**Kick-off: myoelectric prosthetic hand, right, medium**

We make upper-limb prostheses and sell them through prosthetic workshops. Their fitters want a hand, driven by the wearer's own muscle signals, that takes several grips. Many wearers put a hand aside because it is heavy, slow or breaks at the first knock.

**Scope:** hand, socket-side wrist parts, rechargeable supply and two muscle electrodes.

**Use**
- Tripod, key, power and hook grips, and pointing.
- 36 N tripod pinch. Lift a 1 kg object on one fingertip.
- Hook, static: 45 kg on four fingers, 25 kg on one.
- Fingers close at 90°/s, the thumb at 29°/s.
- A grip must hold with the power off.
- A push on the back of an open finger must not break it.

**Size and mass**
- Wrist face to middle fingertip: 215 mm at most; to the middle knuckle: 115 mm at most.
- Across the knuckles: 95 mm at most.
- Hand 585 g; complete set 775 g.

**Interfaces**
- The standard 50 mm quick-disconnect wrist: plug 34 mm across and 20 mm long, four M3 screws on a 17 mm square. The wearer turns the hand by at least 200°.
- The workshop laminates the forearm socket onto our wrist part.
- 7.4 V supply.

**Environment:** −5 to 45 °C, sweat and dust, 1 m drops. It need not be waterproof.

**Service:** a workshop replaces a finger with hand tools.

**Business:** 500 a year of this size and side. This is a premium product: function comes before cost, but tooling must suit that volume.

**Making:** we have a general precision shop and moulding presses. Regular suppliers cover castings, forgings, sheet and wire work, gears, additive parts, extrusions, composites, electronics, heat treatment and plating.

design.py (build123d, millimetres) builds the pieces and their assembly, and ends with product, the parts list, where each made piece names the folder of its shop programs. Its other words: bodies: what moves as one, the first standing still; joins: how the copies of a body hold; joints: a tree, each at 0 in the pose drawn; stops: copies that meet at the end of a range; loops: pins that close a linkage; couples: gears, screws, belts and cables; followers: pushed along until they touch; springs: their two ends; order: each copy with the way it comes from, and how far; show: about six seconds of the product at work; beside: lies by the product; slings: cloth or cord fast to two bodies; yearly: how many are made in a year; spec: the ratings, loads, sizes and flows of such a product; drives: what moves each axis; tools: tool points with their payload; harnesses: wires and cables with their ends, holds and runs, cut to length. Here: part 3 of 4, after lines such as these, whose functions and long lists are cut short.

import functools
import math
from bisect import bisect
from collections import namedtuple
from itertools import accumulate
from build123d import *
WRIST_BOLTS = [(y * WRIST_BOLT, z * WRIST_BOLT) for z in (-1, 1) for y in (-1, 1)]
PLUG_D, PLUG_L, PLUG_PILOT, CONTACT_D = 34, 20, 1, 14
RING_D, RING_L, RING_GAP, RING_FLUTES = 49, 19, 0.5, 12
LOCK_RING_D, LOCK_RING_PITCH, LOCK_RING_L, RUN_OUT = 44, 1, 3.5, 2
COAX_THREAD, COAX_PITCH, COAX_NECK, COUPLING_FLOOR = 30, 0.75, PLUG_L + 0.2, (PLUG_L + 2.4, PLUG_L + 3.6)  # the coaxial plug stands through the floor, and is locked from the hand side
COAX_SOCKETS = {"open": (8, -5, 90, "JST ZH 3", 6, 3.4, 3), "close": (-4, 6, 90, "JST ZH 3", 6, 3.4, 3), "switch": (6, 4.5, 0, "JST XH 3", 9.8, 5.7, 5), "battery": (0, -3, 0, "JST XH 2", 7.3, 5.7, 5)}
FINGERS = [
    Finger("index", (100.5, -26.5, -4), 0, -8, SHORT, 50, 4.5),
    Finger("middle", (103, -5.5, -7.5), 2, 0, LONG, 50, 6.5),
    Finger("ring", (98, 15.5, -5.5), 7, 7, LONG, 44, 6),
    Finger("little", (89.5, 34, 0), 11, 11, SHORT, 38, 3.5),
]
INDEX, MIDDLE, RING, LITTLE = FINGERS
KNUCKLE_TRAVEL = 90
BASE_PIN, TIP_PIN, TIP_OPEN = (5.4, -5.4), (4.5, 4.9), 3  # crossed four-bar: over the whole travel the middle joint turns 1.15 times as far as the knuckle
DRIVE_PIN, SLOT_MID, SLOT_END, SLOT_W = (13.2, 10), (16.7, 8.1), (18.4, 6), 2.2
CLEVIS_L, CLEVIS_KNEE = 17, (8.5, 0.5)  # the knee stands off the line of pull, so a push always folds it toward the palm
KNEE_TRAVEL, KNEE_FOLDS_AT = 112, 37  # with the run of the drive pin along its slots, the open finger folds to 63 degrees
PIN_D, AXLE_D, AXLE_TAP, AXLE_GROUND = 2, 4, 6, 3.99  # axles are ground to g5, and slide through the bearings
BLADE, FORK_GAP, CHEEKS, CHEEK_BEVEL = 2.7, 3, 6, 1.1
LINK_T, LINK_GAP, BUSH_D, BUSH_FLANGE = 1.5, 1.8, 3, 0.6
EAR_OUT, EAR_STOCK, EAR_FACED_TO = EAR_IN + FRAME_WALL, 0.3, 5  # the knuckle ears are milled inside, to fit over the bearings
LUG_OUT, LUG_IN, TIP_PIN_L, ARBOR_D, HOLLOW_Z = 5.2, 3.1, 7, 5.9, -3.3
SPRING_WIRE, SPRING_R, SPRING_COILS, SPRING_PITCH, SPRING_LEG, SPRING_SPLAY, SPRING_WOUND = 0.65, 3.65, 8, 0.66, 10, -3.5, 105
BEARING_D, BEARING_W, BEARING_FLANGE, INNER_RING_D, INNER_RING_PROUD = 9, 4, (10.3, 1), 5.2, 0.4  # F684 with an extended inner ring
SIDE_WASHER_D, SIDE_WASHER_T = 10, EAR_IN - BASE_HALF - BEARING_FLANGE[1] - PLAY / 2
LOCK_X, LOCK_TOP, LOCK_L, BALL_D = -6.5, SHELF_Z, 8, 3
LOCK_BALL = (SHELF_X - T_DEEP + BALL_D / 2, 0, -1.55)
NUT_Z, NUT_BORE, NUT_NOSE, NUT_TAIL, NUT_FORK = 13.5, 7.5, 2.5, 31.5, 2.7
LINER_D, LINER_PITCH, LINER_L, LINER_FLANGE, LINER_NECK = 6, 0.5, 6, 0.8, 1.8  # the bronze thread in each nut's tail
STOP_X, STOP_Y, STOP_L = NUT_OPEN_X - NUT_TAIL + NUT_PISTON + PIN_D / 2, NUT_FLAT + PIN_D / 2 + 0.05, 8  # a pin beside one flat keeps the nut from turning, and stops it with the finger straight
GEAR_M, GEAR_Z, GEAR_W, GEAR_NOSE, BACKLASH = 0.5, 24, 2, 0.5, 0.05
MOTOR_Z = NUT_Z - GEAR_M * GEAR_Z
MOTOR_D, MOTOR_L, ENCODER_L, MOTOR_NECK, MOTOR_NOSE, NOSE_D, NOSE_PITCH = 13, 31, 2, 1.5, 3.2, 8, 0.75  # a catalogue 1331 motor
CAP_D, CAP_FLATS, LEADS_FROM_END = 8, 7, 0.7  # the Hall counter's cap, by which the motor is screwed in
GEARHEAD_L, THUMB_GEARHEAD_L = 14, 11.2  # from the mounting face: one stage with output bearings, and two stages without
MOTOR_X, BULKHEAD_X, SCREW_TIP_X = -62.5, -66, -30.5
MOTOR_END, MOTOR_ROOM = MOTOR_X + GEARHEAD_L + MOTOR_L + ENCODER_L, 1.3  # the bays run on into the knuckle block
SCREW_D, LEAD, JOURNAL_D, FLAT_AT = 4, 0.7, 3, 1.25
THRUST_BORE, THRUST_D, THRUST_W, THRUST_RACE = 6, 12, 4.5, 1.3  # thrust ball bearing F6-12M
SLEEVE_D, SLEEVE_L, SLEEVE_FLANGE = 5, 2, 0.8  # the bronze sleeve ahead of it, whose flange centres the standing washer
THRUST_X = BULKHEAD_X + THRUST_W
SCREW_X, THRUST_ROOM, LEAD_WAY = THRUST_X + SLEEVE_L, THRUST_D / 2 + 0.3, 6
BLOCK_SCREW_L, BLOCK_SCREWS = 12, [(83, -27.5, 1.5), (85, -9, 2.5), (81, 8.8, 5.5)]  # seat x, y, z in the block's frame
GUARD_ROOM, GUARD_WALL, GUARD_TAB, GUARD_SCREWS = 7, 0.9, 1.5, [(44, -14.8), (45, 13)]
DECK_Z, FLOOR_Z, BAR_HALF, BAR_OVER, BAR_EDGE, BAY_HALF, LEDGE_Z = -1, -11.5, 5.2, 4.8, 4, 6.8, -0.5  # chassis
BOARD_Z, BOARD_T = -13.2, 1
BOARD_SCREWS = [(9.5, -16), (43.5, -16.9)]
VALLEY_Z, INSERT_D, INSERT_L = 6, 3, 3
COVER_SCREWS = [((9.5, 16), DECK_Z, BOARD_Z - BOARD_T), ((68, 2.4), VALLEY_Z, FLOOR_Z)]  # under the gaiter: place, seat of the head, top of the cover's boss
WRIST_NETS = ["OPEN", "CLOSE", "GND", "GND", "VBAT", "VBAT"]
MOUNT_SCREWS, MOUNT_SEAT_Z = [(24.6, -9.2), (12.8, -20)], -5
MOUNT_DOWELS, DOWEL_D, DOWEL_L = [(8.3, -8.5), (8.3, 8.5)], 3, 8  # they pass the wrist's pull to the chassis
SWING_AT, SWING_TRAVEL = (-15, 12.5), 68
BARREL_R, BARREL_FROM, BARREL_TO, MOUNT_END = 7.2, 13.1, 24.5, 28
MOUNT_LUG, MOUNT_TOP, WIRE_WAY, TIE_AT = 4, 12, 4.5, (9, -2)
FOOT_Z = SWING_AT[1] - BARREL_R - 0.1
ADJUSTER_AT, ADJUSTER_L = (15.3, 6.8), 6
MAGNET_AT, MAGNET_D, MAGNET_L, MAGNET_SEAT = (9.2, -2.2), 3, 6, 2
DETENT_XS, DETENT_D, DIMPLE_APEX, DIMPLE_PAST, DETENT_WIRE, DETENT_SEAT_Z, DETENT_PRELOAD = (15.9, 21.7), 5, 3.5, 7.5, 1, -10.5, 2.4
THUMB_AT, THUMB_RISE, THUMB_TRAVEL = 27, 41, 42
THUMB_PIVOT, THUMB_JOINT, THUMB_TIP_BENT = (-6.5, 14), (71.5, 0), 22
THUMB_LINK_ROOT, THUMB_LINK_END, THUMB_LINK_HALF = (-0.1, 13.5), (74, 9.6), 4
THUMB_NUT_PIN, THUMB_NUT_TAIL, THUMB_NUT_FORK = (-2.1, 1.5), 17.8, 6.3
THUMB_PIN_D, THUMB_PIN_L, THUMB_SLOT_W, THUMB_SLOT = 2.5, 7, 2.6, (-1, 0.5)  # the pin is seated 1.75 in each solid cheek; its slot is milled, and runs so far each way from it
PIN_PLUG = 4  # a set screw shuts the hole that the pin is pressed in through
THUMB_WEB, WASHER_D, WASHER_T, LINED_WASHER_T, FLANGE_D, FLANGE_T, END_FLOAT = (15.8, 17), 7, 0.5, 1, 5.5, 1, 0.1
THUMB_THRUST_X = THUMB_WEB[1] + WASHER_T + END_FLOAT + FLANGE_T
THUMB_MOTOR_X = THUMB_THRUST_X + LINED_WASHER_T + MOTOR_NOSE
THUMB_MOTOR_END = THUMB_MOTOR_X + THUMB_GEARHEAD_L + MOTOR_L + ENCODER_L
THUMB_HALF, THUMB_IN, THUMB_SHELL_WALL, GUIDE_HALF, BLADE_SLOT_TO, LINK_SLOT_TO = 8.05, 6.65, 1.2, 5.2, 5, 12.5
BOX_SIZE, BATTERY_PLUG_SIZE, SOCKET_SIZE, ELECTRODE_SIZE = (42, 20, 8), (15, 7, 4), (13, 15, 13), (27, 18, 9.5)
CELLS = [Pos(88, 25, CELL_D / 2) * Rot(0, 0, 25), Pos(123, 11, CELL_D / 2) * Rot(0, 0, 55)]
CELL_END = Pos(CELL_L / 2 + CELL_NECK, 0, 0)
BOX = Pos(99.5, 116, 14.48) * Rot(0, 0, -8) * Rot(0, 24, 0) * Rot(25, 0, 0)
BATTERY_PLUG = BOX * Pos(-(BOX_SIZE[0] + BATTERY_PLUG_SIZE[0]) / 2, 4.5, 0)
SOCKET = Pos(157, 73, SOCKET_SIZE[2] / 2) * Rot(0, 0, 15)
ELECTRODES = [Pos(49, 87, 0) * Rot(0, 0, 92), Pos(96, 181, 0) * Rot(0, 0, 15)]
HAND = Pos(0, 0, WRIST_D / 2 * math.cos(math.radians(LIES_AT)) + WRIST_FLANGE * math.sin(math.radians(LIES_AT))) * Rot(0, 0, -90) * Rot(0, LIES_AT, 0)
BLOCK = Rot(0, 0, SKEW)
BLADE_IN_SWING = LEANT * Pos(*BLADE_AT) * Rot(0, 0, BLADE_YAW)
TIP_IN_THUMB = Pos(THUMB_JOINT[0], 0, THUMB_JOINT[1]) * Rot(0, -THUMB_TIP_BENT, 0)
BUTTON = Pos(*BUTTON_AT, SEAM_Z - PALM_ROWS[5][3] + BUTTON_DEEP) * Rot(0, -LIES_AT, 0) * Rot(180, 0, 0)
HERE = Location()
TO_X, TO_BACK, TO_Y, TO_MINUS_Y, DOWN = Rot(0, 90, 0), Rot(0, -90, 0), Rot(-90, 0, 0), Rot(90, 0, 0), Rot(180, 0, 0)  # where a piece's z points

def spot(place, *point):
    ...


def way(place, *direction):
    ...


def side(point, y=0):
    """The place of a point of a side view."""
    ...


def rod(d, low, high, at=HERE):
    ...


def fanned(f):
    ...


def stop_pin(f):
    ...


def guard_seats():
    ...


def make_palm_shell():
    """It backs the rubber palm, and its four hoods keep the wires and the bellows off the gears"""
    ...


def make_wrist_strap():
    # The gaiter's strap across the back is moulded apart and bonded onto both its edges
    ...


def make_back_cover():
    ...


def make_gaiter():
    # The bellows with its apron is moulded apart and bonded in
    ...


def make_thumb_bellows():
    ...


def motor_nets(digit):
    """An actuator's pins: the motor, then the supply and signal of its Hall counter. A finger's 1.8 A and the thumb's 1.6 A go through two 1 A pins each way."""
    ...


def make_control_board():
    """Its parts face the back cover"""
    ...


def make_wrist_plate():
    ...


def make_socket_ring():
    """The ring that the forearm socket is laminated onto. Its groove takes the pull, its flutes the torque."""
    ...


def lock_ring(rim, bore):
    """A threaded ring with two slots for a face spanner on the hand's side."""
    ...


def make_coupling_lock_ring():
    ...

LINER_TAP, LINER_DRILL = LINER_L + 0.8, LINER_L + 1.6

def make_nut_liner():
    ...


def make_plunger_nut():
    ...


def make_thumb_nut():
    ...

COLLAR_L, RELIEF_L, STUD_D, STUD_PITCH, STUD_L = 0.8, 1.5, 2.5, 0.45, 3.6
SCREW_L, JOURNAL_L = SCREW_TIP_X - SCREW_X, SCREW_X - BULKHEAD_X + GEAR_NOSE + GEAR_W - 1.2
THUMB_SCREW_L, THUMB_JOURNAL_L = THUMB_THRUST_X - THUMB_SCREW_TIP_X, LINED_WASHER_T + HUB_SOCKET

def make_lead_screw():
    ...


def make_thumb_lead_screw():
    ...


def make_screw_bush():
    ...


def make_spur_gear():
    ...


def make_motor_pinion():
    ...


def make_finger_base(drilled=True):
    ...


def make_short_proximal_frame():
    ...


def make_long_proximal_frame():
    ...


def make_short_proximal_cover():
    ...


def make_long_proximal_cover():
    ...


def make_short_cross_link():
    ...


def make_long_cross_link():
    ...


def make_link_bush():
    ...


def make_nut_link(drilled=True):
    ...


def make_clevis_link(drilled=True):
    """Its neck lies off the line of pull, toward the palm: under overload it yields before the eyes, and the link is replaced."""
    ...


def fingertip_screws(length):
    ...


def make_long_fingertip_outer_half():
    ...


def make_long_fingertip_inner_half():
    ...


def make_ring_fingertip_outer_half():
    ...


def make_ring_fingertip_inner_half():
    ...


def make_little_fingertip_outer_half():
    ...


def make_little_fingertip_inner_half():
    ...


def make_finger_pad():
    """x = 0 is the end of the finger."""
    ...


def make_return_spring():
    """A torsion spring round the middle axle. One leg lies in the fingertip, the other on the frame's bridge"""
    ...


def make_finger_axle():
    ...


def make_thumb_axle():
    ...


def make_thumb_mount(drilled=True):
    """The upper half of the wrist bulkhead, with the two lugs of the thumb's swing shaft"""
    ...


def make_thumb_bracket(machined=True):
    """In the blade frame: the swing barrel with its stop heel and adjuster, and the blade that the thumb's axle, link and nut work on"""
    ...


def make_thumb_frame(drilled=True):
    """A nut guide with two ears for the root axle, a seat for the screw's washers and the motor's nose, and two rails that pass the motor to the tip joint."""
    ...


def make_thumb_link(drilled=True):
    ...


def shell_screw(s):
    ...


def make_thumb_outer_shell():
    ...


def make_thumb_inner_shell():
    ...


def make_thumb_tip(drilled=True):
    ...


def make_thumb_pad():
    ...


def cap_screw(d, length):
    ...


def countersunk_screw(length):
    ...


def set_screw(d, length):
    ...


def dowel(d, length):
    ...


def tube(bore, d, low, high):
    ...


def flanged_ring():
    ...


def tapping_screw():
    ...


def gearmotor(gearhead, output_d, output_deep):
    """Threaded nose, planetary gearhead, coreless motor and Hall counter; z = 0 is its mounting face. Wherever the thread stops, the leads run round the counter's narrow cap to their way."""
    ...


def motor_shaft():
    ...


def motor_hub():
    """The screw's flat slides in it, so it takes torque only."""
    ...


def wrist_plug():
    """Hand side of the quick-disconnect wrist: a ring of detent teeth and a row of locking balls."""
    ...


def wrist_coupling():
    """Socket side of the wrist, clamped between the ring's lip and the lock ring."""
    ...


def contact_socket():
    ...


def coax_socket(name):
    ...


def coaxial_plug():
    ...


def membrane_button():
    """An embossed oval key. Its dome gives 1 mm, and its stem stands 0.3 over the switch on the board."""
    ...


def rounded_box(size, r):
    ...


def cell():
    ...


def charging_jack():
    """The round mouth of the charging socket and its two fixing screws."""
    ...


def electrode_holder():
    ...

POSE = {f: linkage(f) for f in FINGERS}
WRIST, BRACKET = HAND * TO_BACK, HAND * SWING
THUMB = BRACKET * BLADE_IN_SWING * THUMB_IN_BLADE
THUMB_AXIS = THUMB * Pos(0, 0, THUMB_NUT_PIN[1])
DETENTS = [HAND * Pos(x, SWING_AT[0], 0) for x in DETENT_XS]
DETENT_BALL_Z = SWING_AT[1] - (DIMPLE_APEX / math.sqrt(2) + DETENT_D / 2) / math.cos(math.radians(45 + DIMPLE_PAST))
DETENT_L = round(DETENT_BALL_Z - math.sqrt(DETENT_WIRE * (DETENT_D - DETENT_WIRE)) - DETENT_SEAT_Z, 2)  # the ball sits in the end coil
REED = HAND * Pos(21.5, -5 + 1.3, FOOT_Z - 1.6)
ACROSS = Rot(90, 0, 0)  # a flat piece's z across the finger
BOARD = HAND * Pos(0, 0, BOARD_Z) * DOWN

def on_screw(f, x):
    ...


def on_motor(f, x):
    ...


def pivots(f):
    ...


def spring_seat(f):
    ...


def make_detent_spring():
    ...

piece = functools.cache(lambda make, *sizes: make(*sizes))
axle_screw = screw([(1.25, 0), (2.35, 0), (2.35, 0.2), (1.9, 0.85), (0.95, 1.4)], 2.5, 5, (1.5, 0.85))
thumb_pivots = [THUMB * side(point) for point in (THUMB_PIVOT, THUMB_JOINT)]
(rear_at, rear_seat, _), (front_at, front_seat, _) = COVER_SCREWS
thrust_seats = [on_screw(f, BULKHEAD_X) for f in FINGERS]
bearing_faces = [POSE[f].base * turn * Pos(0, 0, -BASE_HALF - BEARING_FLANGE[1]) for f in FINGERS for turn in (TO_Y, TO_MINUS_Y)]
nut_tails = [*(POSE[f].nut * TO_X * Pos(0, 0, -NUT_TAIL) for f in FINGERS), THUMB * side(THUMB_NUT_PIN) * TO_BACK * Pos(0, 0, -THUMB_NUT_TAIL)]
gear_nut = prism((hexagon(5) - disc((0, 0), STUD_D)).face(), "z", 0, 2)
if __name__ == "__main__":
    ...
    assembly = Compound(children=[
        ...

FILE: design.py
        *[HAND * BLOCK * Pos(*at) * TO_X * piece(cap_screw, 2.5, BLOCK_SCREW_L) for at in BLOCK_SCREWS],  # Block screw
        HAND * make_back_cover(),  # Back cover-1
        *[HAND * Pos(*at, top) * piece(tube, 2, INSERT_D, -INSERT_L, 0) for at, _, top in COVER_SCREWS],  # Cover insert
        HAND * Pos(*rear_at, rear_seat) * cap_screw(2, 16),  # Rear cover screw-1
        HAND * Pos(*front_at, front_seat) * cap_screw(2, 20),  # Front cover screw-1
        HAND * BUTTON * membrane_button(),  # Membrane button-1
        HAND * make_gaiter(),  # Gaiter-1
        HAND * make_wrist_strap(),  # Wrist strap-1
        HAND * make_thumb_bellows(),  # Thumb bellows-1
        BOARD * make_control_board(),  # Control board-1
        *[BOARD * Pos(x, -y, BOARD_T) * piece(cap_screw, 2, 5) for x, y in BOARD_SCREWS],  # Board screw
        WRIST * make_wrist_plate(),  # Wrist plate-1
        WRIST * wrist_plug(),  # Wrist plug-1
        *[WRIST * Pos(x, y, 3) * piece(cap_screw, 3, 12) for x, y in WRIST_BOLTS],  # Wrist screw
        WRIST * contact_socket(),  # Contact socket-1
        WRIST * wrist_coupling(),  # Wrist coupling-1
        WRIST * Pos(0, 0, RING_GAP) * make_socket_ring(),  # Socket ring-1
        WRIST * Pos(0, 0, RING_GAP) * make_coupling_lock_ring(),  # Coupling lock ring-1
        WRIST * coaxial_plug(),  # Coaxial plug-1
        WRIST * lock_ring([(PLUG_D / 2 - 0.1, z) for z in (COAX_NECK, COUPLING_FLOOR[0])], COAX_THREAD),  # Coaxial lock ring-1
        *[on_motor(f, MOTOR_X) * piece(gearmotor, GEARHEAD_L, JOURNAL_D, 5) for f in FINGERS],  # Finger motor
        *[on_motor(f, MOTOR_X) * piece(motor_shaft) for f in FINGERS],  # Finger motor shaft
        *[on_motor(f, BULKHEAD_X) * piece(make_motor_pinion) for f in FINGERS],  # Motor pinion
        *[on_screw(f, BULKHEAD_X) * piece(make_spur_gear) for f in FINGERS],  # Spur gear
        *[on_screw(f, BULKHEAD_X - GEAR_NOSE - GEAR_W) * DOWN * gear_nut for f in FINGERS],  # Gear nut
        *[on_screw(f, SCREW_X) * piece(make_lead_screw) for f in FINGERS],  # Lead screw
        *[on_screw(f, THRUST_X) * piece(make_screw_bush) for f in FINGERS],  # Screw bush
        *[at * piece(tube, THRUST_BORE, THRUST_D - 0.2, 0, THRUST_RACE) for at in thrust_seats],  # Thrust bearing shaft washer
        *[at * piece(tube, THRUST_BORE + 0.2, THRUST_D, THRUST_RACE + 0.02, THRUST_W) for at in thrust_seats],  # Thrust bearing
        *[POSE[f].nut * TO_X * piece(make_plunger_nut) for f in FINGERS],  # Plunger nut
        *[at * piece(make_nut_liner) for at in nut_tails],  # Nut liner
        *[HAND * stop_pin(f) * Pos(0, 0, -STOP_L / 2) * piece(dowel, PIN_D, STOP_L) for f in FINGERS],  # Stop pin
        HAND * make_palm_shell(),  # Palm shell-1
        *[HAND * at * Pos(0, 0, GUARD_TAB) * piece(cap_screw, 2, 5) for at in guard_seats()],  # Guard screw
        *[POSE[f].nut * Pos(0, -3) * TO_Y * piece(dowel, PIN_D, 6) for f in FINGERS],  # Nut pin
        *[POSE[f].clevis * piece(make_nut_link) for f in FINGERS],  # Nut link
        *[POSE[f].clevis * piece(make_clevis_link) for f in FINGERS],  # Clevis link
        *[POSE[f].clevis * side(CLEVIS_KNEE, -CHEEKS / 2) * TO_Y * piece(dowel, PIN_D, CHEEKS) for f in FINGERS],  # Clevis pin
        *[POSE[f].clevis * Pos(CLEVIS_L, -6) * TO_Y * piece(dowel, PIN_D, 12) for f in FINGERS],  # Drive pin
        *[POSE[f].base * piece(make_finger_base) for f in FINGERS],  # Finger base
        *[POSE[f].base * Pos(*LOCK_BALL) * piece(Solid.make_sphere, BALL_D / 2) for f in FINGERS],  # Locking ball
        *[POSE[f].base * Pos(LOCK_X, 0, LOCK_TOP) * piece(set_screw, 3, LOCK_L) for f in FINGERS],  # Lock screw
        *[at * piece(tube, AXLE_D, INNER_RING_D, -INNER_RING_PROUD, BEARING_W + INNER_RING_PROUD) for at in bearing_faces],  # Knuckle bearing inner ring
        *[at * piece(flanged_ring) for at in bearing_faces],  # Knuckle bearing outer ring
        *[at * piece(tube, INNER_RING_D + 0.1, SIDE_WASHER_D, -SIDE_WASHER_T, 0) for at in bearing_faces],  # Knuckle thrust washer
        *[POSE[f].proximal * piece(make_short_proximal_frame) for f in (INDEX, LITTLE)],  # Short proximal frame
        *[POSE[f].proximal * piece(make_long_proximal_frame) for f in (MIDDLE, RING)],  # Long proximal frame
        *[POSE[f].proximal * piece(make_short_proximal_cover) for f in (INDEX, LITTLE)],  # Short proximal cover
        *[POSE[f].proximal * piece(make_long_proximal_cover) for f in (MIDDLE, RING)],  # Long proximal cover
        *[at * Pos(0, -EAR_OUT) * TO_Y * piece(make_finger_axle) for f in FINGERS for at in pivots(f)],  # Finger axle
        *[at * Pos(0, EAR_OUT) * TO_Y * axle_screw for f in FINGERS for at in pivots(f)],  # Axle screw
        *[POSE[f].link * Pos(0, LINK_T / 2) * ACROSS * piece(make_short_cross_link) for f in (INDEX, LITTLE)],  # Short cross link
        *[POSE[f].link * Pos(0, LINK_T / 2) * ACROSS * piece(make_long_cross_link) for f in (MIDDLE, RING)],  # Long cross link
        *[POSE[f].tip * side(TIP_PIN, LINK_T / 2) * ACROSS * piece(make_link_bush) for f in FINGERS],  # Link bush
        *[POSE[f].base * side(BASE_PIN, -3.5) * TO_Y * piece(dowel, PIN_D, 7) for f in FINGERS],  # Base pin

        *[POSE[f].tip * side(TIP_PIN, -TIP_PIN_L / 2) * TO_Y * piece(dowel, PIN_D, TIP_PIN_L) for f in FINGERS],  # Tip pin
        *[spring_seat(f) * piece(make_return_spring) for f in FINGERS],  # Return spring
        *[POSE[f].tip * piece(make_long_fingertip_outer_half) for f in (INDEX, MIDDLE)],  # Long fingertip outer half
        *[POSE[f].tip * piece(make_long_fingertip_inner_half) for f in (INDEX, MIDDLE)],  # Long fingertip inner half
        POSE[RING].tip * make_ring_fingertip_outer_half(),  # Ring fingertip outer half-1
        POSE[RING].tip * make_ring_fingertip_inner_half(),  # Ring fingertip inner half-1
        POSE[LITTLE].tip * make_little_fingertip_outer_half(),  # Little fingertip outer half-1
        POSE[LITTLE].tip * make_little_fingertip_inner_half(),  # Little fingertip inner half-1
        *[POSE[f].tip * side(point, 2) * TO_Y * piece(tapping_screw) for f in FINGERS for point in fingertip_screws(f.tip)],  # Fingertip screw
        *[POSE[f].tip * Pos(f.tip, 0, 0) * piece(make_finger_pad) for f in FINGERS],  # Finger pad
        HAND * make_thumb_mount(),  # Thumb mount-1
        *[HAND * Pos(x, y, MOUNT_SEAT_Z) * DOWN * piece(cap_screw, 2.5, 8) for x, y in MOUNT_SCREWS],  # Mount screw
        *[HAND * Pos(*at, DECK_Z - DOWEL_L / 2) * piece(dowel, DOWEL_D, DOWEL_L) for at in MOUNT_DOWELS],  # Mount dowel
        BRACKET * Pos(MOUNT_END - 18.5, 0, 0) * TO_X * dowel(AXLE_D, 18),  # Swing shaft-1
        *[at * Pos(0, 0, DETENT_BALL_Z) * piece(Solid.make_sphere, DETENT_D / 2) for at in DETENTS],  # Detent ball
        *[at * Pos(0, 0, DETENT_SEAT_Z) * piece(make_detent_spring) for at in DETENTS],  # Detent spring
        REED * rounded_box((11, 2.6, 3), 0.4),  # Reed switch-1
        BRACKET * BLADE_IN_SWING * make_thumb_bracket(),  # Thumb bracket-1
        BRACKET * Pos(BARREL_TO - MAGNET_SEAT, *MAGNET_AT) * TO_X * rod(MAGNET_D, 0, MAGNET_L),  # Magnet-1
        BRACKET * Pos(*ADJUSTER_AT, FOOT_Z - SWING_AT[1] + ADJUSTER_L) * set_screw(2.5, ADJUSTER_L),  # Thumb adjuster-1
        THUMB * make_thumb_frame(),  # Thumb frame-1
        THUMB_AXIS * Pos(THUMB_MOTOR_X, 0, 0) * TO_X * gearmotor(THUMB_GEARHEAD_L, 5, 3),  # Thumb motor-1
        THUMB_AXIS * Pos(THUMB_MOTOR_X, 0, 0) * TO_X * motor_hub(),  # Thumb motor hub-1
        THUMB_AXIS * Pos(THUMB_THRUST_X, 0, 0) * TO_X * DOWN * make_thumb_lead_screw(),  # Thumb lead screw-1
        THUMB_AXIS * Pos(THUMB_WEB[1], 0, 0) * TO_X * tube(SCREW_D + 0.2, WASHER_D, 0, WASHER_T),  # Thrust washer-1
        THUMB_AXIS * Pos(THUMB_THRUST_X, 0, 0) * TO_X * tube(JOURNAL_D + 0.1, WASHER_D, 0, LINED_WASHER_T),  # Lined thrust washer-1
        THUMB * side(THUMB_NUT_PIN) * TO_BACK * make_thumb_nut(),  # Thumb nut-1
        THUMB * side(THUMB_NUT_PIN, -THUMB_PIN_L / 2) * TO_Y * dowel(THUMB_PIN_D, THUMB_PIN_L),  # Thumb nut pin-1
        THUMB * side(THUMB_NUT_PIN, THUMB_HALF - 0.1) * TO_Y * set_screw(PIN_PLUG, PIN_PLUG),  # Pin keeper screw-1
        *[at * Pos(0, THUMB_HALF) * TO_MINUS_Y * piece(make_thumb_axle) for at in thumb_pivots],  # Thumb axle
        *[at * Pos(0, -THUMB_HALF) * TO_MINUS_Y * axle_screw for at in thumb_pivots],  # Axle screw
        THUMB * make_thumb_link(),  # Thumb link-1
        *[THUMB * side(point, -THUMB_LINK_HALF) * TO_Y * piece(dowel, PIN_D, 2 * THUMB_LINK_HALF) for point in (THUMB_LINK_ROOT, THUMB_LINK_END)],  # Thumb link pin
        THUMB * make_thumb_outer_shell(),  # Thumb outer shell-1
        THUMB * make_thumb_inner_shell(),  # Thumb inner shell-1
        *[THUMB * shell_screw(s) * piece(countersunk_screw, 5) for s in (1, -1)],  # Shell screw
        THUMB * TIP_IN_THUMB * make_thumb_tip(),  # Thumb tip-1
        THUMB * TIP_IN_THUMB * make_thumb_pad(),  # Thumb pad-1
        *[at * TO_X * piece(cell) for at in CELLS],  # Cell
        *[at * CELL_END.inverse() * TO_BACK * piece(tube, 3, 11, 0, 0.4) for at in CELLS],  # Cell cap
        BOX * rounded_box(BOX_SIZE, 2),  # Battery electronics-1
        BATTERY_PLUG * rounded_box(BATTERY_PLUG_SIZE, 1.2),  # Battery plug-1
        SOCKET * rounded_box(SOCKET_SIZE, 1),  # Charging socket-1
        SOCKET * Pos(SOCKET_SIZE[0] / 2, 0, 0) * TO_X * charging_jack(),  # Charging jack-1
        *[at * piece(electrode_holder) for at in ELECTRODES],  # Electrode holder
        *[at * Pos(0, 0, 1 + ELECTRODE_SIZE[2] / 2) * piece(rounded_box, ELECTRODE_SIZE, 1.5) for at in ELECTRODES],  # Electrode
        *[at * Pos(x, 0, 1.4 + ELECTRODE_SIZE[2]) * piece(rounded_box, (3.6, 13, 0.8), 0.3) for at in ELECTRODES for x in (-9, 0, 9)],  # Electrode contact
    ])


# ======== The product

def copies(name, *numbers):
    return [f"{name}-{n}" for n in numbers]


def made(name, material, finish, **more):
    return {name: {"folder": name.lower().replace(" ", "_"), "material": material, "finish": finish, **more}}


def thread(male, d, pitch, start, end):
    return {"male": male, "d": d, "pitch": pitch, "from": [0, 0, start], "to": [0, 0, end]}


def hard_pin(length, d=PIN_D):
    return {"bought": f"hardened stainless dowel pin ISO 8734 {d}m6 x {length}", "material": "stainless steel 420", "finish": "stainless steel"}


def hinge(name, on, moves, place, axis=(0, -1, 0), **more):
    return {"name": name, "type": "hinge", "on": on, "moves": moves, "at": spot(place, 0, 0, 0), "axis": way(place, *axis), **more}


def slide(name, on, moves, place, axis, **more):
    return {**hinge(name, on, moves, place, axis, **more), "type": "slide"}


def loop(a, b, place, **more):
    return {"between": [a, b], "at": spot(place, 0, 0, 0), "axis": way(place, 0, 1, 0), **more}


def put(names, place=HERE, *moves, **more):
    """A step of the order. moves: from the piece's seat outward, in the frame of place."""
    return {"put": names if isinstance(names, list) else [names], **({"path": [way(place, *move) for move in moves]} if moves else {}), **more}


def grip(seconds, **digits):
    """The motors bend the digits; the pull of the nuts keeps every knee on its toe."""
    return {"move": {**digits, **{f"{f.name} knee": 0 for f in FINGERS}}, "seconds": seconds}


def finger_copies(f):
    """The copies of the pieces that come in sizes: frame, cover, cross link and the two halves of the tip."""
    size, n = {INDEX: ("Short", 1), MIDDLE: ("Long", 1), RING: ("Long", 2), LITTLE: ("Short", 2)}[f]
    tip, m = {INDEX: ("Long", 1), MIDDLE: ("Long", 2), RING: ("Ring", 1), LITTLE: ("Little", 1)}[f]
    return f"{size} proximal frame-{n}", f"{size} proximal cover-{n}", f"{size} cross link-{n}", f"{tip} fingertip outer half-{m}", f"{tip} fingertip inner half-{m}"


detents = list(zip((1, 2), ("rear detent", "front detent"), DETENTS))
bodies = {
    "socket": ["Socket ring-1", "Wrist coupling-1", "Coupling lock ring-1", "Coaxial plug-1", "Coaxial lock ring-1"],
    "palm": ["Chassis-1", "Knuckle block-1", "Back cover-1", "Membrane button-1", "Gaiter-1", "Thumb bellows-1", "Control board-1", "Wrist plate-1", "Wrist plug-1", "Contact socket-1", "Thumb mount-1",
             "Swing shaft-1", "Reed switch-1", "Palm shell-1", "Wrist strap-1", *copies("Block screw", 1, 2, 3), *copies("Wrist screw", 1, 2, 3, 4), "Rear cover screw-1", "Front cover screw-1",
             *(copy for name in ("Cover insert", "Board screw", "Mount screw", "Mount dowel", "Guard screw", "Detent spring") for copy in copies(name, 1, 2))],
    **{name: [f"Detent ball-{n}"] for n, name, _ in detents},
    "thumb bracket": ["Thumb bracket-1", "Magnet-1", "Thumb adjuster-1"],
    "thumb": ["Thumb frame-1", "Thumb motor-1", "Lined thrust washer-1", "Thrust washer-1", "Pin keeper screw-1", "Thumb outer shell-1", "Thumb inner shell-1",
              *copies("Shell screw", 1, 2), *copies("Thumb axle", 1, 2), *copies("Axle screw", 9, 10)],
    "thumb tip": ["Thumb tip-1", "Thumb pad-1"],
    "thumb link": ["Thumb link-1", *copies("Thumb link pin", 1, 2)],
    "thumb nut": ["Thumb nut-1", "Nut liner-5", "Thumb nut pin-1"],
    "thumb screw": ["Thumb lead screw-1", "Thumb motor hub-1"],
}
joints = [
    hinge("wrist", "socket", "palm", WRIST * Pos(0, 0, 8), (0, 0, -1), range=[-115, 115], holds_by=["Wrist plug-1", "Wrist coupling-1"], lifted=True),  # turned further, it unlocks
    hinge("thumb swing", "palm", "thumb bracket", BRACKET * Pos((BARREL_FROM + BARREL_TO) / 2, 0, 0), (1, 0, 0), range=[0, SWING_TRAVEL], holds_by=["Detent ball-1", "Thumb bracket-1"]),
    *(slide(name, "palm", name, at * Pos(0, 0, DETENT_BALL_Z), (0, 0, 1), range=[-1.7, 0.5]) for _, name, at in detents),
    hinge("thumb", "thumb bracket", "thumb", THUMB * side(THUMB_PIVOT), range=[0, THUMB_TRAVEL]),
    hinge("thumb tip", "thumb", "thumb tip", THUMB * side(THUMB_JOINT)),
    hinge("thumb link", "thumb bracket", "thumb link", THUMB * side(THUMB_LINK_ROOT)),
    slide("thumb nut", "thumb", "thumb nut", THUMB_AXIS * Pos(12, 0, 0), (1, 0, 0)),
    hinge("thumb screw", "thumb", "thumb screw", THUMB_AXIS * Pos(THUMB_MOTOR_X, 0, 0), (1, 0, 0)),
]
loops = [loop("thumb link", "thumb tip", THUMB * side(THUMB_LINK_END)),
         loop("thumb bracket", "thumb nut", THUMB * side(THUMB_NUT_PIN), type="slot", along=way(THUMB, THUMB_NUT_PIN[0] - THUMB_PIVOT[0], 0, THUMB_NUT_PIN[1] - THUMB_PIVOT[1]))]
couples = [{"follows": "thumb screw", "drive": "thumb nut", "ratio": -360 / LEAD, "between": ["Thumb lead screw-1", "Nut liner-5"]}]
springs = [{"copy": f"Detent spring-{n}", "from": ["palm", spot(at, 0, 0, DETENT_SEAT_Z)], "to": [name, spot(at, 0, 0, DETENT_SEAT_Z + DETENT_L)]} for n, name, at in detents]
stops = [{"joint": "thumb swing", "at": 0, "between": ["Thumb adjuster-1", "Thumb mount-1"]}, {"joint": "thumb swing", "at": SWING_TRAVEL, "between": ["Thumb bracket-1", "Thumb mount-1"]}]
# Ratings: 6.2 mNm/A through the gearhead and a self-locking screw in greased bronze, 35% efficient as it runs and 30% as it stalls, on a mean crank of 15 (thumb 13).
# The thumb's lined washer takes 0.11 N mm a newton beside the screw's 0.37, so its 127 N mm at 1.6 A push 264 N.
# At power-up each digit opens at low current until its nut meets the stop pin (the thumb's, the frame's web), and turns are counted from there. Counts and current limits end the closing.
drives = [{"joint": "thumb", "by": ["Thumb motor-1", "Thumb motor hub-1"], "rated": 1.4, "peak": 3.4, "speed": 29}]
joins = [
    ["Contact socket-1", "Wrist plug-1", "press"],  # the wrist plate backs it against the push of the coaxial plug
    ["Gaiter-1", "Chassis-1", "snap"],  # it is rolled back by hand to reach the gears and the cover's screws
    ["Socket ring-1", "Wrist coupling-1", "press"], ["Membrane button-1", "Back cover-1", "glue"], ["Thumb bellows-1", "Gaiter-1", "glue"], ["Swing shaft-1", "Thumb mount-1", "press"],
    ["Reed switch-1", "Thumb mount-1", "glue"], ["Magnet-1", "Thumb bracket-1", "glue"], ["Nut liner-5", "Thumb nut-1", "glue"], ["Wrist strap-1", "Gaiter-1", "glue"], ["Thumb nut pin-1", "Thumb nut-1", "press"], ["Thumb pad-1", "Thumb tip-1", "glue"],
    *([pin, "Thumb link-1", "press"] for pin in copies("Thumb link pin", 1, 2)), *([pin, "Chassis-1", "press"] for pin in copies("Mount dowel", 1, 2)),
    *([insert, "Back cover-1", "press"] for insert in copies("Cover insert", 1, 2)),  # knurled, and pressed in hot
]
fit_motors, fit_screws, fit_fingers = [], [], []

for n, f in enumerate(FINGERS, 1):
    at, (frame, cover, link, outer, inner), pair = POSE[f], finger_copies(f), (2 * n - 1, 2 * n)
    proximal, tip, coupler, clevis, nut_link, nut, spindle, rotor = (f"{f.name} {part}" for part in ("proximal", "tip", "cross link", "clevis", "nut link", "nut", "screw", "rotor"))
    one = lambda *names: [f"{name}-{n}" for name in names]
    bodies["palm"] += [*one("Finger motor", "Screw bush", "Thrust bearing", "Finger base", "Locking ball", "Lock screw", "Base pin", "Stop pin"), *copies("Knuckle bearing outer ring", *pair),
                       *copies("Knuckle thrust washer", *pair)]
    bodies |= {
        proximal: [frame, cover, *(copy for name in ("Finger axle", "Axle screw", "Knuckle bearing inner ring") for copy in copies(name, *pair))],
        tip: [inner, outer, *one("Finger pad", "Tip pin", "Return spring"), *copies("Fingertip screw", *pair)],
        coupler: [link, *one("Link bush")],
        clevis: one("Clevis link", "Clevis pin", "Drive pin"),
        nut_link: one("Nut link"),
        nut: one("Plunger nut", "Nut liner", "Nut pin"),
        spindle: one("Lead screw", "Thrust bearing shaft washer", "Spur gear", "Gear nut"),
        rotor: one("Finger motor shaft", "Motor pinion"),
    }
    joints += [
        hinge(f.name, "palm", proximal, at.base, range=[-f.bent, KNUCKLE_TRAVEL - f.bent]),
        hinge(f"{f.name} middle joint", proximal, tip, at.tip),
        hinge(coupler, "palm", coupler, at.link),
        slide(nut, "palm", nut, on_screw(f, SCREW_TIP_X + 4), (0, 0, 1)),
        hinge(nut_link, nut, nut_link, at.nut),
        hinge(f"{f.name} knee", nut_link, clevis, at.clevis * side(CLEVIS_KNEE), (0, 1, 0), range=[0, KNEE_TRAVEL], after={f.name: KNEE_FOLDS_AT - f.bent}, holds_by="load"),
        hinge(spindle, "palm", spindle, on_screw(f, THRUST_X + SLEEVE_L / 2), (0, 0, 1)),
        hinge(rotor, "palm", rotor, on_motor(f, MOTOR_X), (0, 0, 1)),
    ]
    loops += [loop(coupler, tip, at.tip * side(TIP_PIN)), loop(proximal, clevis, at.proximal * side(DRIVE_PIN))]
    couples += [{"follows": spindle, "drive": nut, "ratio": -360 / LEAD, "between": one("Lead screw", "Nut liner")}, {"follows": rotor, "drive": spindle, "ratio": -1, "between": one("Motor pinion", "Spur gear")}]
    stops += [{"joint": f.name, "at": -f.bent, "between": one("Plunger nut", "Stop pin")}, {"joint": f"{f.name} knee", "at": 0, "between": one("Nut link", "Clevis link")}]
    leg = SPRING_COILS * SPRING_PITCH / 2  # the spring gives 15 N mm in the open finger, which lifts 2.8 times its weight, and 32 N mm at 1250 MPa at the end of its travel
    springs += [{"copy": f"Return spring-{n}", "from": [tip, spot(spring_seat(f), SPRING_R, SPRING_LEG, leg)], "to": [proximal, spot(spring_seat(f) * Rot(0, 0, SPRING_SPLAY), SPRING_R, -SPRING_LEG, -leg)]}]
    drives += [{"joint": f.name, "by": one("Finger motor", "Finger motor shaft"), "rated": 0.7, "peak": 2, "speed": 90}]
    joins += [[*one(a, b), "press"] for a, b in (("Nut pin", "Plunger nut"), ("Clevis pin", "Clevis link"), ("Drive pin", "Clevis link"), ("Base pin", "Finger base"))]
    # Pinion, gear nut and liner are held by locking compound, which heat releases
    joins += [[*one("Nut liner", "Plunger nut"), "glue"], [f"Stop pin-{n}", "Chassis-1", "press"]]
    joins += [[f"Screw bush-{n}", "Chassis-1", "press"], [f"Link bush-{n}", link, "press"], [*one("Motor pinion", "Finger motor shaft"), "glue"], [*one("Gear nut", "Lead screw"), "glue"],
              [cover, frame, "glue"], [f"Finger pad-{n}", inner, "glue"], [f"Finger pad-{n}", outer, "glue"], *([ring, f"Finger base-{n}", "press"] for ring in copies("Knuckle bearing outer ring", *pair))]
    fit_motors += [put(one("Finger motor", "Finger motor shaft"), at.base, (65, 0, 0)), put(one("Screw bush"), at.base, (-40, 0, 0)),
                   put(one("Thrust bearing", "Thrust bearing shaft washer"), at.base, (-40, 0, 0)), put(one("Motor pinion"), HAND * fanned(f), (-2.8, 0, 0), (0, 0, 30))]
    fit_screws += [put(one("Lead screw"), at.base, (65, 0, 0)), put(one("Spur gear"), at.base, (-6.3, 0, 0), (0, 0, 25)), put(one("Gear nut"), at.base, (-4, 0, 0), (0, 0, 25))]
    fit_fingers += [
        {"group": coupler, "steps": [put(link), put(one("Link bush"), at.link, (0, 10, 0))]},
        {"group": tip, "steps": [put(inner), put(one("Tip pin"), at.tip, (0, 15, 0)), put(one("Return spring"), at.tip, (0, 15, 0)), put(f"@{coupler}", at.tip, (0, 15, 0)), put(outer, at.tip, (0, 15, 0)),
                                 put(copies("Fingertip screw", *pair), at.tip, (0, 15, 0)), put(one("Finger pad"), at.tip, (0, 0, 15))]},
        {"group": proximal, "steps": [put(frame), put(cover, at.proximal, (0, 0, -25))]},
        {"group": clevis, "steps": [put(one("Clevis link")), put(one("Nut link"), at.clevis, (-15, 0, 0)), put(one("Clevis pin"), at.clevis, (0, 10, 0))]},
        {"group": f.name, "steps": [
            put(one("Finger base")), put(one("Locking ball"), at.base, (-10, 0, 0)), put(one("Lock screw"), at.base, (0, 0, 15)),
            *(put([f"Knuckle bearing outer ring-{k}", f"Knuckle bearing inner ring-{k}"], at.base, (0, y, 0)) for k, y in zip(pair, (-10, 10))),
            *(put(f"Knuckle thrust washer-{k}", at.base, (0, y, 0)) for k, y in zip(pair, (-10, 10))),
            put(f"@{tip}", at.base, (20, 0, 0)), put(one("Base pin"), at.base, (0, 15, 0)),
            put(f"@{proximal}", at.proximal, (0, 0, -30)), put(copies("Finger axle", *pair), at.base, (0, -20, 0)), put(copies("Axle screw", *pair), at.base, (0, 12, 0))]},
        {"group": nut, "steps": [put(one("Plunger nut")), put(one("Nut liner"), at.base, (-10, 0, 0))]},
        put(f"@{f.name}", at.base, (0, 0, 35)), put(f"@{nut}", at.base, (25, 0, 0), (0, 0, 20)), put(one("Stop pin"), at.base, (0, 0, 15)),
        put(f"@{clevis}", at.base, (0, 0, 20)), put(one("Drive pin"), at.base, (0, 18, 0)), put(one("Nut pin"), at.base, (0, 18, 0))]

order = [
    put("Chassis-1"), *fit_motors, *fit_screws, put("Knuckle block-1", HAND * BLOCK, (30, 0, 0)), put(copies("Block screw", 1, 2, 3), HAND * BLOCK, (30, 0, 0)), *fit_fingers,
    {"group": "bracket", "steps": [put("Thumb bracket-1"), put("Magnet-1", BRACKET, (15, 0, 0)), put("Thumb adjuster-1", BRACKET, (0, 0, -10)), put("Thumb link-1", THUMB, (20, 0, 0)), put("Thumb link pin-1", THUMB, (0, 15, 0))]},
    {"group": "thumb nut", "steps": [put("Thumb nut-1"), put("Nut liner-5", THUMB, (10, 0, 0))]},
    {"group": "thumb", "steps": [
        put("Thumb frame-1"), put("Thrust washer-1", THUMB, (60, 0, 0)), put("Thumb lead screw-1", THUMB, (80, 0, 0)), put("Lined thrust washer-1", THUMB, (60, 0, 0)),
        put(["Thumb motor-1", "Thumb motor hub-1"], THUMB, (60, 0, 0)), put("@thumb nut", THUMB, (-30, 0, 0)), put("@bracket", THUMB, (0, 0, 30)), put("Thumb nut pin-1", THUMB, (0, 18, 0)),
        put("Pin keeper screw-1", THUMB, (0, 12, 0)),
        put("Thumb tip-1", THUMB, (25, 0, 0)), put("Thumb pad-1", THUMB * TIP_IN_THUMB, (15, 0, 15)), put("Thumb link pin-2", THUMB, (0, 18, 0)), put(copies("Thumb axle", 1, 2), THUMB, (0, 22, 0)),
        put(copies("Axle screw", 9, 10), THUMB, (0, -12, 0)), put("Thumb outer shell-1", THUMB, (0, 15, 0)), put("Thumb inner shell-1", THUMB, (0, -15, 0)),
        put("Shell screw-1", THUMB, (0, 12, 0)), put("Shell screw-2", THUMB, (0, -12, 0))]},
    {"group": "mount", "steps": [put("Thumb mount-1"), put("Reed switch-1", HAND, (0, 25, 0))]},
    {"group": "insert", "steps": [put("Wrist coupling-1"), put("Coaxial plug-1", HAND, (-30, 0, 0)), put("Coaxial lock ring-1", HAND, (30, 0, 0))]},
    {"group": "socket", "steps": [put("Socket ring-1"), put("@insert", HAND, (50, 0, 0)), put("Coupling lock ring-1", HAND, (15, 0, 0))]},
    {"group": "back", "steps": [put("Back cover-1"), put(copies("Cover insert", 1, 2), HAND, (0, 0, 20)), put("Membrane button-1", HAND * BUTTON, (0, 0, 15))]},
    put(copies("Mount dowel", 1, 2), HAND, (0, 0, 15)), put("@mount", HAND, (0, 0, 25)), put(copies("Mount screw", 1, 2), HAND, (0, 0, -25)),
    put("Palm shell-1", HAND, (0, 0, 30)), put(copies("Guard screw", 1, 2), HAND, (0, 0, 20)), put(copies("Detent spring", 1, 2), HAND, (0, 0, 30)), put(copies("Detent ball", 1, 2), HAND, (0, 0, 20)),
    put("@thumb", HAND, (0, 0, 40)), put("Swing shaft-1", HAND, (-30, 0, 0)), put("Wrist plate-1", HAND, (-20, 0, 0)), put("Wrist plug-1", HAND, (-30, 0, 0)),
    put(copies("Wrist screw", 1, 2, 3, 4), HAND, (-40, 0, 0)), put("Contact socket-1", HAND, (-40, 0, 0)),
    put("Control board-1", HAND, (0, 0, -25)), put(copies("Board screw", 1, 2), HAND, (0, 0, -25)), put("@back", HAND, (0, 0, -30)), put(["Rear cover screw-1", "Front cover screw-1"], HAND, (0, 0, 35)),
    put("Gaiter-1", HAND, (0, 0, 22), (75, -12, 65)), put("Thumb bellows-1", THUMB, (130, 0, 0)), put("Wrist strap-1", HAND, (0, 0, -30)), put("@socket", HAND, (-30, 0, 0)),
    *(put([f"Cell-{k}", f"Cell cap-{k}"], HERE, (0, 0, 40)) for k in (1, 2)), put(["Charging socket-1", "Charging jack-1"], HERE, (0, 0, 40)),
    *(put([f"Electrode holder-{k}", f"Electrode-{k}", *copies("Electrode contact", 3 * k - 2, 3 * k - 1, 3 * k)], HERE, (0, 0, 40)) for k in (1, 2)), put(["Battery electronics-1", "Battery plug-1"], HERE, (0, 0, 40)),
]


def end(on, by, place, out, row, **more):
    return {"on": on, "by": by, "at": spot(place, 0, 0, 0), "out": way(place, *out), "row": way(place, *row), **more}


def hold(place, along, **how):
    return {**how, "at": spot(place, 0, 0, 0), "along": way(place, *along)}


def socket(number):
    return {"board": "Control board-1", "ref": f"J{number}", "after": "Board screw-2"}


def in_hand(*points):
    return [spot(HAND, *point) for point in points]


def motor_wires(digit, size):
    nets, colours = motor_nets(digit), {"M1": "red", "M2": "black", "+3V3": "orange", "GND": "brown", "HALL": "yellow"}
    return [[net, f"motor.{k}", f"board.{k}", f"{size} {colours[net.split('_')[-1]]}", MOTOR_AMPS / nets.count(net) if "_M" in net else 0.01] for k, net in enumerate(nets, 1)]


def at_wrist(name, **more):
    return end("Coaxial plug-1", COAX_SOCKETS[name][3], HAND * coax_socket(name), (-1, 0, 0), (0, 1, 0), **more)


def smooth(*points):
    """Points every 6 mm on a curve through these."""
    curve = Edge.make_spline(points)
    count = round(curve.length / 6)
    return [tuple(curve @ (k / count)) for k in range(count + 1)]


def bench_lead(name, a, b, length, points, lay, **conductors):
    return {"name": name, "ends": {"a": a, "b": b}, "runs": [{"via": ["a", length, *points, "b"], **lay}], **conductors}


def red_and_black(plus, minus, size):
    return [[plus, "a.1", "b.1", f"{size} red", HAND_AMPS], [minus, "a.2", "b.2", f"{size} black", HAND_AMPS]]


def electrode_wires(signal):
    return [[net, f"a.{k}", f"b.{k}", "AWG26 blue", 0.01] for k, net in enumerate(("VBAT", signal, "GND"), 1)]


# PACK, 7.4 V: two cells in series, protection module with its resettable fuse, battery lead, across the coaxial plug's two large sockets and along the grey lead to the charging socket.
# VBAT, 2.8 A for the second of a move and 4 A peak: PACK behind that socket's on/off switch and its break contact, so the wearer can cut the power, and a charger cuts off hand and electrodes.
# It returns along the grey lead to the electrodes, the slip ring, the wrist harness and J1.
# VM, 7.4 V: VBAT behind the 4 A fuse. U2 drives index and middle (J2, J3), U3 ring and little (J4, J5), U4 the thumb (J6).
# A motor runs on 0.55 A at most. To tighten a grip the fingers get 1.8 A, two at a time, and the thumb 1.6 A, for 0.3 s.
# +3V3, 80 mA: regulator U1, for controller, radio and the Hall counters, which share the motors' plugs. The reed switch tells the thumb's side on J6.
# Pins 1 to 7 are alike on all five motor plugs. The thumb's has two more for the reed switch, so it fits no finger's socket.
# OPEN and CLOSE: the electrodes' signals, through the slip ring to two analogue inputs. The button sends the bridges to sleep; the lead screws hold without brakes.
MOTOR_AMPS, HAND_AMPS = 0.55, 2.8
LIKE_PLUGS = "both are polarised; the fitter may swap them to choose which muscle opens the hand"
BENT_LEAD, FLAT_LEAD = {"dressed": True}, {"dressed": True, "cover": "bonded"}
# A motor's leads lie along the key while it is screwed in, and are cut to length and crimped once it is seated
FINGER_LEADS = {INDEX: (35, [(78, -27, -10.8), (71, -24, -13.5)]), MIDDLE: (36, [(80, -6.3, -14.3), (72, -8, -15.5)]), RING: (32, [(75, 13.6, -12.4), (68, 10.5, -14.8)]),
                LITTLE: (32, [(68, 29, -7.8), (66, 23, -13), (63, 19, -15.3)])}  # free length, way
harnesses = [
    *({"name": f"{f.name.title()} motor", "after": "Board screw-2", "runs": [["motor", FINGER_LEADS[f][0], *in_hand(*FINGER_LEADS[f][1]), "board"]], "wires": motor_wires(f.name, "AWG30 PTFE"),
       "ends": {"motor": end(f"Finger motor-{n}", "lead", POSE[f].base * Pos(MOTOR_END - LEADS_FROM_END, 0, MOTOR_Z - CAP_D / 2), (0, 0, -1), (0, 1, 0), pitch=0.65),
                "board": socket(n + 1) | {"keyed": "each lead reaches only its own socket", "fitted_in_place": True}}} for n, f in enumerate(FINGERS, 1)),
    {"name": "Thumb", "after": "Axle screw-10",
     "ends": {"motor": end("Thumb motor-1", "lead", THUMB_AXIS * Rot(-45, 0, 0) * Pos(THUMB_MOTOR_END - LEADS_FROM_END, 0, -CAP_D / 2), (0, 0, -1), (0, 1, 0), pitch=0.8),
              "reed": end("Reed switch-1", "lead", REED * Pos(-3.5, 0, -1.5), (0, 0, -1), (1, 0, 0), pitch=0.9), "board": socket(6) | {"fitted_in_place": True}},
     "holds": {"thumb": hold(THUMB * Pos(9, 0, -5), (-1, 0, 0), tie="Thumb frame-1"), "mount": hold(HAND * Pos(TIE_AT[0] + 2.2, TIE_AT[1], MOUNT_TOP + 1.3), (0, 1, 0), tie="Thumb mount-1", after="Swing shaft-1"),
               "ear": hold(THUMB * Pos(-2, -THUMB_HALF - 1.3, 4), (-0.7, 0, 1), by="glue", on="Thumb frame-1"), "window": hold(HAND * Pos(15.5, -3.5, -8), (0, 0, -1), by="glue", on="Chassis-1", after="Swing shaft-1")},
     "runs": [["motor", 65, *(spot(THUMB, *point) for point in ((59, -5.5, -4), (45, -5, -4.5), (30, -2, -6.4))), "thumb", 24, spot(THUMB, 1.5, -4, -6), spot(THUMB, 0.5, -9, -3.5),
               "ear", 50, *in_hand((23, -1, 29), (18, 0, 24), (10.5, -6, 19)), "mount", 30, *in_hand((14, 3, 12.5), (16.5, 0, 3)), "window", 16, *in_hand((14, -6, -14)), "board"],
              ["reed", 14, "window"]],
     "wires": [*motor_wires("thumb", "AWG30 flex"), ["REED", "reed.1", "board.8", "AWG30 flex white", 0.01], ["GND", "reed.2", "board.9", "AWG30 flex grey", 0.01]]},
    {"name": "Wrist", "after": "Board screw-2",
     "ends": {"contacts": end("Contact socket-1", "lead", HAND * Pos(PLUG_PILOT, 0, 0), (1, 0, 0), (0, 1, 0), pitch=1.2), "board": socket(1) | {"fitted_in_place": True}},
     "runs": [["contacts", 32, *in_hand((11, 1.5, -0.5), (15.5, 4, -7), (16, 5.5, -14)), "board"]],
     "wires": [[net, f"contacts.{k}", f"board.{k}", f"AWG26 PTFE {colour}", HAND_AMPS / 2 if k > 2 else 0.01]
               for k, (net, colour) in enumerate(zip(WRIST_NETS, ("white", "blue", "black", "black", "red", "red")), 1)]},
    bench_lead("Opening electrode", at_wrist("open", keyed=LIKE_PLUGS), end("Electrode-1", "lead", ELECTRODES[0] * Pos(ELECTRODE_SIZE[0] / 2, -4, 8.2), (1, 0, 0), (0, 0, 1)), 273,
               smooth((11, 68, 23), (13, 100, 34), (16, 135, 37), (26, 168, 36), (42, 190, 32), (57, 192, 27), (65, 178, 22), (66, 150, 12), (59, 120, 8)), FLAT_LEAD, wires=electrode_wires("OPEN")),
    bench_lead("Closing electrode", at_wrist("close", keyed=LIKE_PLUGS), end("Electrode-2", "lead", ELECTRODES[1] * Pos(8, -ELECTRODE_SIZE[1] / 2, 8.2), (0, -1, 0), (0, 0, 1)), 318,
               smooth((-1, 72, 32), (3, 97, 30), (29, 121, 25), (54, 124, 20), (70, 114, 15), (75, 90, 6), (91, 70, 4), (111, 76, 4), (124, 97, 4), (127, 128, 4), (117, 152, 6)), FLAT_LEAD, wires=electrode_wires("CLOSE")),
    bench_lead("Charging lead", at_wrist("switch"), end("Charging socket-1", "lead", SOCKET * Pos(-SOCKET_SIZE[0] / 2, -3, 0), (-1, 0, 0), (0, 1, 0)), 182,
               [(12, 62, 27), (21, 73, 18), (36, 74, 15), (46, 82, 20), (61, 84, 18), (85, 89, 19), (100, 81, 19), (115, 64, 15), (133, 61, 8)], BENT_LEAD,
               cables=[{"kind": "3x0.25 grey cable", "d": 2.6, "from": "a", "to": "b", "cores": [["PACK", "1", "1", "red", HAND_AMPS], ["VBAT", "2", "2", "white", HAND_AMPS], ["GND", "3", "3", "black", 1]]}]),
    bench_lead("Battery lead", at_wrist("battery"), end("Battery plug-1", "lead", BATTERY_PLUG * Pos(-BATTERY_PLUG_SIZE[0] / 2, 0, 0), (-1, 0, 0), (0, -1, 0)), 116,
               smooth((6, 69, 30), (21, 86, 29), (35, 108, 35), (52, 124, 38)), BENT_LEAD, wires=red_and_black("PACK", "GND", "AWG24 PTFE")),
    bench_lead("First cell", end("Battery electronics-1", "solder", BOX * Pos(12, BOX_SIZE[1] / 2, 0), (0, 1, 0), (-1, 0, 0)), end("Cell-1", "lead", CELLS[0] * CELL_END, (1, 0, 0), (0, 1, 0)), 134,
               [(123, 137, 20), (140, 122, 22), (151, 97, 21), (149, 73, 22), (141, 55, 15)], {}, wires=red_and_black("CELL_PLUS", "CELL_MID", "AWG22 silicone")),
    bench_lead("Second cell", end("Battery electronics-1", "solder", BOX * Pos(6, -BOX_SIZE[1] / 2, 0), (0, -1, 0), (1, 0, 0)), end("Cell-2", "lead", CELLS[1] * CELL_END, (1, 0, 0), (0, 1, 0)), 110,
               [(96, 94, 9), (96, 93, 17), (104, 93, 21), (120, 86, 19), (140, 76, 17), (151, 59, 14)], {}, wires=red_and_black("CELL_MID", "CELL_MINUS", "AWG22 silicone")),
]


FINGER_MOTOR = "coreless DC motor 13 x 31 mm 6 V 3 W 6.2 mNm/A with planetary gearhead 5:1, Hall encoder and suppression capacitor"
THUMB_MOTOR = "coreless DC motor 13 x 31 mm 6 V 3 W 6.2 mNm/A with planetary gearhead 16:1, hollow output, Hall encoder and suppression capacitor"
WRIST_UNIT, CONTACTS = "quick-disconnect prosthetic wrist 50 mm, ball lock with detent brake", "coaxial slip ring connector, 4 poles, 5 A, with leads on the hand's side and keyed sockets on the arm's"
CELL_UNIT, ELECTRODE_UNIT = "Li-ion cell 18650, 3.7 V 2.2 Ah, sleeved, with protection, thermistor and leads", "myoelectrode sensor 5 to 9 V in its suction holder"
KNUCKLE_BEARING, CHARGING_UNIT = "sealed stainless flanged ball bearing F684 4x9x4, inner ring extended to 4.8", "charging socket 8.4 V with break contact, on/off switch 5 A and lead"
THRUST_BEARING = "thrust ball bearing F6-12M 6x12x4.5"
BATTERY_UNIT = "2S battery protection and charge module with 2.5 A resettable fuse and moulded lead, 7.4 V 5 A"
TRIPOD_N, FINGER_HOOK_N, HOOK_N, HOOKED = 36, 245, 440, 70  # pinch; the hook grip's 25 kg on one finger and 45 kg on four, and its knuckle angle
GLOSS, RUBBER, ANODISED = "#0e0e11 gloss plastic", "#1b1c1e rubber", "#141416 anodised"

product = {
    "name": "Myoelectric prosthetic hand",
    "yearly": 500,
    "pieces": {
        **made("Chassis", "aluminium 7075-T6", ANODISED),
        **made("Knuckle block", "aluminium 7075-T6", "aluminium"),
        **made("Finger base", "aluminium 7075-T6", "aluminium"),
        **made("Back cover", "PC-ABS", "#17181b plastic"),
        **made("Gaiter", "rubber EPDM", RUBBER),
        **made("Thumb bellows", "rubber EPDM", RUBBER),
        **made("Wrist strap", "rubber EPDM", "#26282b rubber"),
        **made("Palm shell", "PA12", "black plastic"),
        **made("Control board", "FR4", "green"),
        **made("Wrist plate", "aluminium 6061-T6", "aluminium"),
        **made("Socket ring", "phenolic laminate", "#b9b3a6 plastic", threads=[thread(False, LOCK_RING_D, LOCK_RING_PITCH, 0, LOCK_RING_L + 1)]),  # laminating resin bonds to it
        **made("Coupling lock ring", "aluminium 6061-T6", ANODISED, threads=[thread(True, LOCK_RING_D, LOCK_RING_PITCH, 0, LOCK_RING_L)]),
        **made("Motor pinion", "stainless steel 303", "stainless steel"),
        **made("Spur gear", "brass C360", "brass"),
        **made("Lead screw", "stainless steel 17-4PH", "stainless steel", threads=[thread(True, SCREW_D, LEAD, COLLAR_L + RELIEF_L, SCREW_L), thread(True, STUD_D, STUD_PITCH, -JOURNAL_L, -JOURNAL_L - STUD_L)]),
        **made("Screw bush", "phosphor bronze", "bronze"),
        **made("Thumb lead screw", "stainless steel 303", "stainless steel", threads=[thread(True, SCREW_D, LEAD, FLANGE_T + RELIEF_L, THUMB_SCREW_L)]),
        **made("Plunger nut", "aluminium 7075-T6", "#6f6a64 anodised aluminium", threads=[thread(False, LINER_D, LINER_PITCH, LINER_FLANGE - NUT_TAIL, LINER_TAP - NUT_TAIL)]),
        **made("Thumb nut", "aluminium 7075-T6", "#6f6a64 anodised aluminium", threads=[thread(False, LINER_D, LINER_PITCH, LINER_FLANGE - THUMB_NUT_TAIL, LINER_TAP - THUMB_NUT_TAIL)]),
        **made("Nut liner", "phosphor bronze", "bronze", threads=[thread(False, SCREW_D, LEAD, 0, LINER_L), thread(True, LINER_D, LINER_PITCH, LINER_NECK, LINER_L)]),
        **made("Nut link", "aluminium bronze CC331G", "bronze"),
        **made("Clevis link", "aluminium bronze CC331G", "bronze"),
        **made("Short proximal frame", "stainless steel 17-4PH", "#77777c stainless steel"),
        **made("Long proximal frame", "stainless steel 17-4PH", "#77777c stainless steel"),
        **made("Short proximal cover", "PC-ABS", GLOSS),
        **made("Long proximal cover", "PC-ABS", GLOSS),
        **made("Short cross link", "stainless spring steel 301", "stainless steel"),
        **made("Long cross link", "stainless spring steel 301", "stainless steel"),
        **made("Link bush", "phosphor bronze", "bronze"),

        **made("Finger axle", "stainless steel 303", "stainless steel"),
        **made("Return spring", "stainless spring steel 301", "stainless steel", flexible=True),
        **{name: entry for size in ("Long", "Ring", "Little") for half in ("outer", "inner") for name, entry in made(f"{size} fingertip {half} half", "PA6-GF30", GLOSS).items()},
        **made("Finger pad", "rubber EPDM", "#26282b rubber"),
        **made("Thumb mount", "aluminium 7075-T6", ANODISED),
        **made("Detent spring", "spring steel", "blackened steel"),
        **made("Thumb bracket", "alloy steel 42CrMo4", "nickel"),
        **made("Thumb frame", "aluminium 7075-T6", ANODISED),
        **made("Thumb axle", "stainless steel 303", "stainless steel"),
        **made("Thumb link", "aluminium 7075-T6", ANODISED),
        **made("Thumb outer shell", "PC-ABS", GLOSS),
        **made("Thumb inner shell", "PC-ABS", GLOSS),
        **made("Thumb tip", "aluminium A356", "#0e0e11 gloss paint"),
        **made("Thumb pad", "rubber EPDM", "#26282b rubber"),
        "Block screw": {"bought": "ISO4762 M2.5x12", "finish": "stainless steel"}, "Mount screw": {"bought": "ISO4762 M2.5x8"}, "Wrist screw": {"bought": "ISO4762 M3x12"},
        "Board screw": {"bought": "ISO4762 M2x5"}, "Guard screw": {"bought": "ISO4762 M2x5"}, "Rear cover screw": {"bought": "ISO4762 M2x16"}, "Front cover screw": {"bought": "ISO4762 M2x20"}, "Cover insert": {"bought": "INSERT M2x3"},
        "Shell screw": {"bought": "ISO10642 M2x5", "finish": "blackened steel"}, "Fingertip screw": {"bought": "TAPPING 1.4x5", "finish": "blackened steel"},
        # The next five, the block, mount and wrist screws and the motors' noses are coated with dry thread lock
        "Axle screw": {"bought": "ISO7380 M2.5x5", "finish": "stainless steel"}, "Lock screw": {"bought": "ISO4026 M3x8"}, "Thumb adjuster": {"bought": "ISO4026 M2.5x6"}, "Gear nut": {"bought": "ISO4032 M2.5"},
        "Pin keeper screw": {"bought": "ISO4026 M4x4"},
        "Thumb nut pin": hard_pin(THUMB_PIN_L, THUMB_PIN_D),
        "Nut pin": hard_pin(6),
        "Base pin": hard_pin(7), "Tip pin": hard_pin(TIP_PIN_L), "Clevis pin": hard_pin(CHEEKS), "Stop pin": hard_pin(STOP_L), "Drive pin": hard_pin(12), "Thumb link pin": hard_pin(2 * THUMB_LINK_HALF),
        "Swing shaft": {"bought": "ISO2338 4x18"}, "Mount dowel": {"bought": "ISO2338 3x8"},
        "Locking ball": {"bought": "BALL 3"}, "Detent ball": {"bought": "BALL 5"}, "Magnet": {"bought": "MAGNET 3x6"},
        "Thrust washer": {"bought": "bronze thrust washer 4.2 x 7 x 0.5", "material": "phosphor bronze", "finish": "bronze"},
        "Lined thrust washer": {"bought": "bronze-backed PTFE-lined thrust washer 3.1 x 7 x 1", "material": "phosphor bronze", "finish": "bronze"},
        "Knuckle thrust washer": {"bought": "bronze shim washer 5.3 x 10, graded from 0.37 to 0.49 in steps of 0.02", "material": "phosphor bronze", "finish": "bronze"},
        "Thrust bearing": {"bought": THRUST_BEARING, "finish": "steel", "grams": 1.4}, "Thrust bearing shaft washer": {"bought": THRUST_BEARING, "finish": "steel", "grams": 0.8},
        "Knuckle bearing inner ring": {"bought": KNUCKLE_BEARING, "finish": "stainless steel", "grams": 0.3}, "Knuckle bearing outer ring": {"bought": KNUCKLE_BEARING, "finish": "stainless steel", "grams": 0.8},
        "Finger motor": {"bought": FINGER_MOTOR, "finish": "blackened steel", "grams": 27, "threads": [thread(True, NOSE_D, NOSE_PITCH, 0, -MOTOR_NOSE)]},
        "Finger motor shaft": {"bought": FINGER_MOTOR, "finish": "stainless steel", "grams": 0.6},
        "Thumb motor": {"bought": THUMB_MOTOR, "finish": "blackened steel", "grams": 27, "threads": [thread(True, NOSE_D, NOSE_PITCH, 0, -MOTOR_NOSE)]},
        "Thumb motor hub": {"bought": THUMB_MOTOR, "finish": "stainless steel", "grams": 0.6},
        "Reed switch": {"bought": "moulded reed switch sensor 11 x 3 x 2.6 with leads, closing by 2 mT and opening by 1 mT", "finish": "black plastic", "grams": 0.3},
        "Membrane button": {"bought": "self-adhesive embossed membrane key 26 x 17", "material": "PET", "finish": "#2c2e31 plastic", "grams": 0.3},
        "Wrist plug": {"bought": WRIST_UNIT, "material": "stainless steel 304", "finish": "stainless steel", "grams": 48},
        "Wrist coupling": {"bought": WRIST_UNIT, "material": "aluminium 7075-T6", "finish": ANODISED, "grams": 30},
        "Contact socket": {"bought": CONTACTS, "material": "PBT-GF30", "finish": "black plastic", "grams": 4},
        "Coaxial plug": {"bought": CONTACTS, "material": "PBT-GF30", "finish": "#e4e1dc plastic", "grams": 14, "threads": [thread(True, COAX_THREAD, COAX_PITCH, COUPLING_FLOOR[0] + 0.4, COAX_NECK)]},
        "Coaxial lock ring": {"bought": WRIST_UNIT, "material": "aluminium 7075-T6", "finish": ANODISED, "grams": 1, "threads": [thread(False, COAX_THREAD, COAX_PITCH, COAX_NECK, COUPLING_FLOOR[0])]},
        "Cell": {"bought": CELL_UNIT, "finish": "#eeece8 plastic", "grams": 47}, "Cell cap": {"bought": CELL_UNIT, "finish": "black plastic", "grams": 0.2},
        "Battery electronics": {"bought": BATTERY_UNIT, "finish": "#1d1e22 plastic", "grams": 10}, "Battery plug": {"bought": BATTERY_UNIT, "finish": "#2a2d33 plastic", "grams": 1},
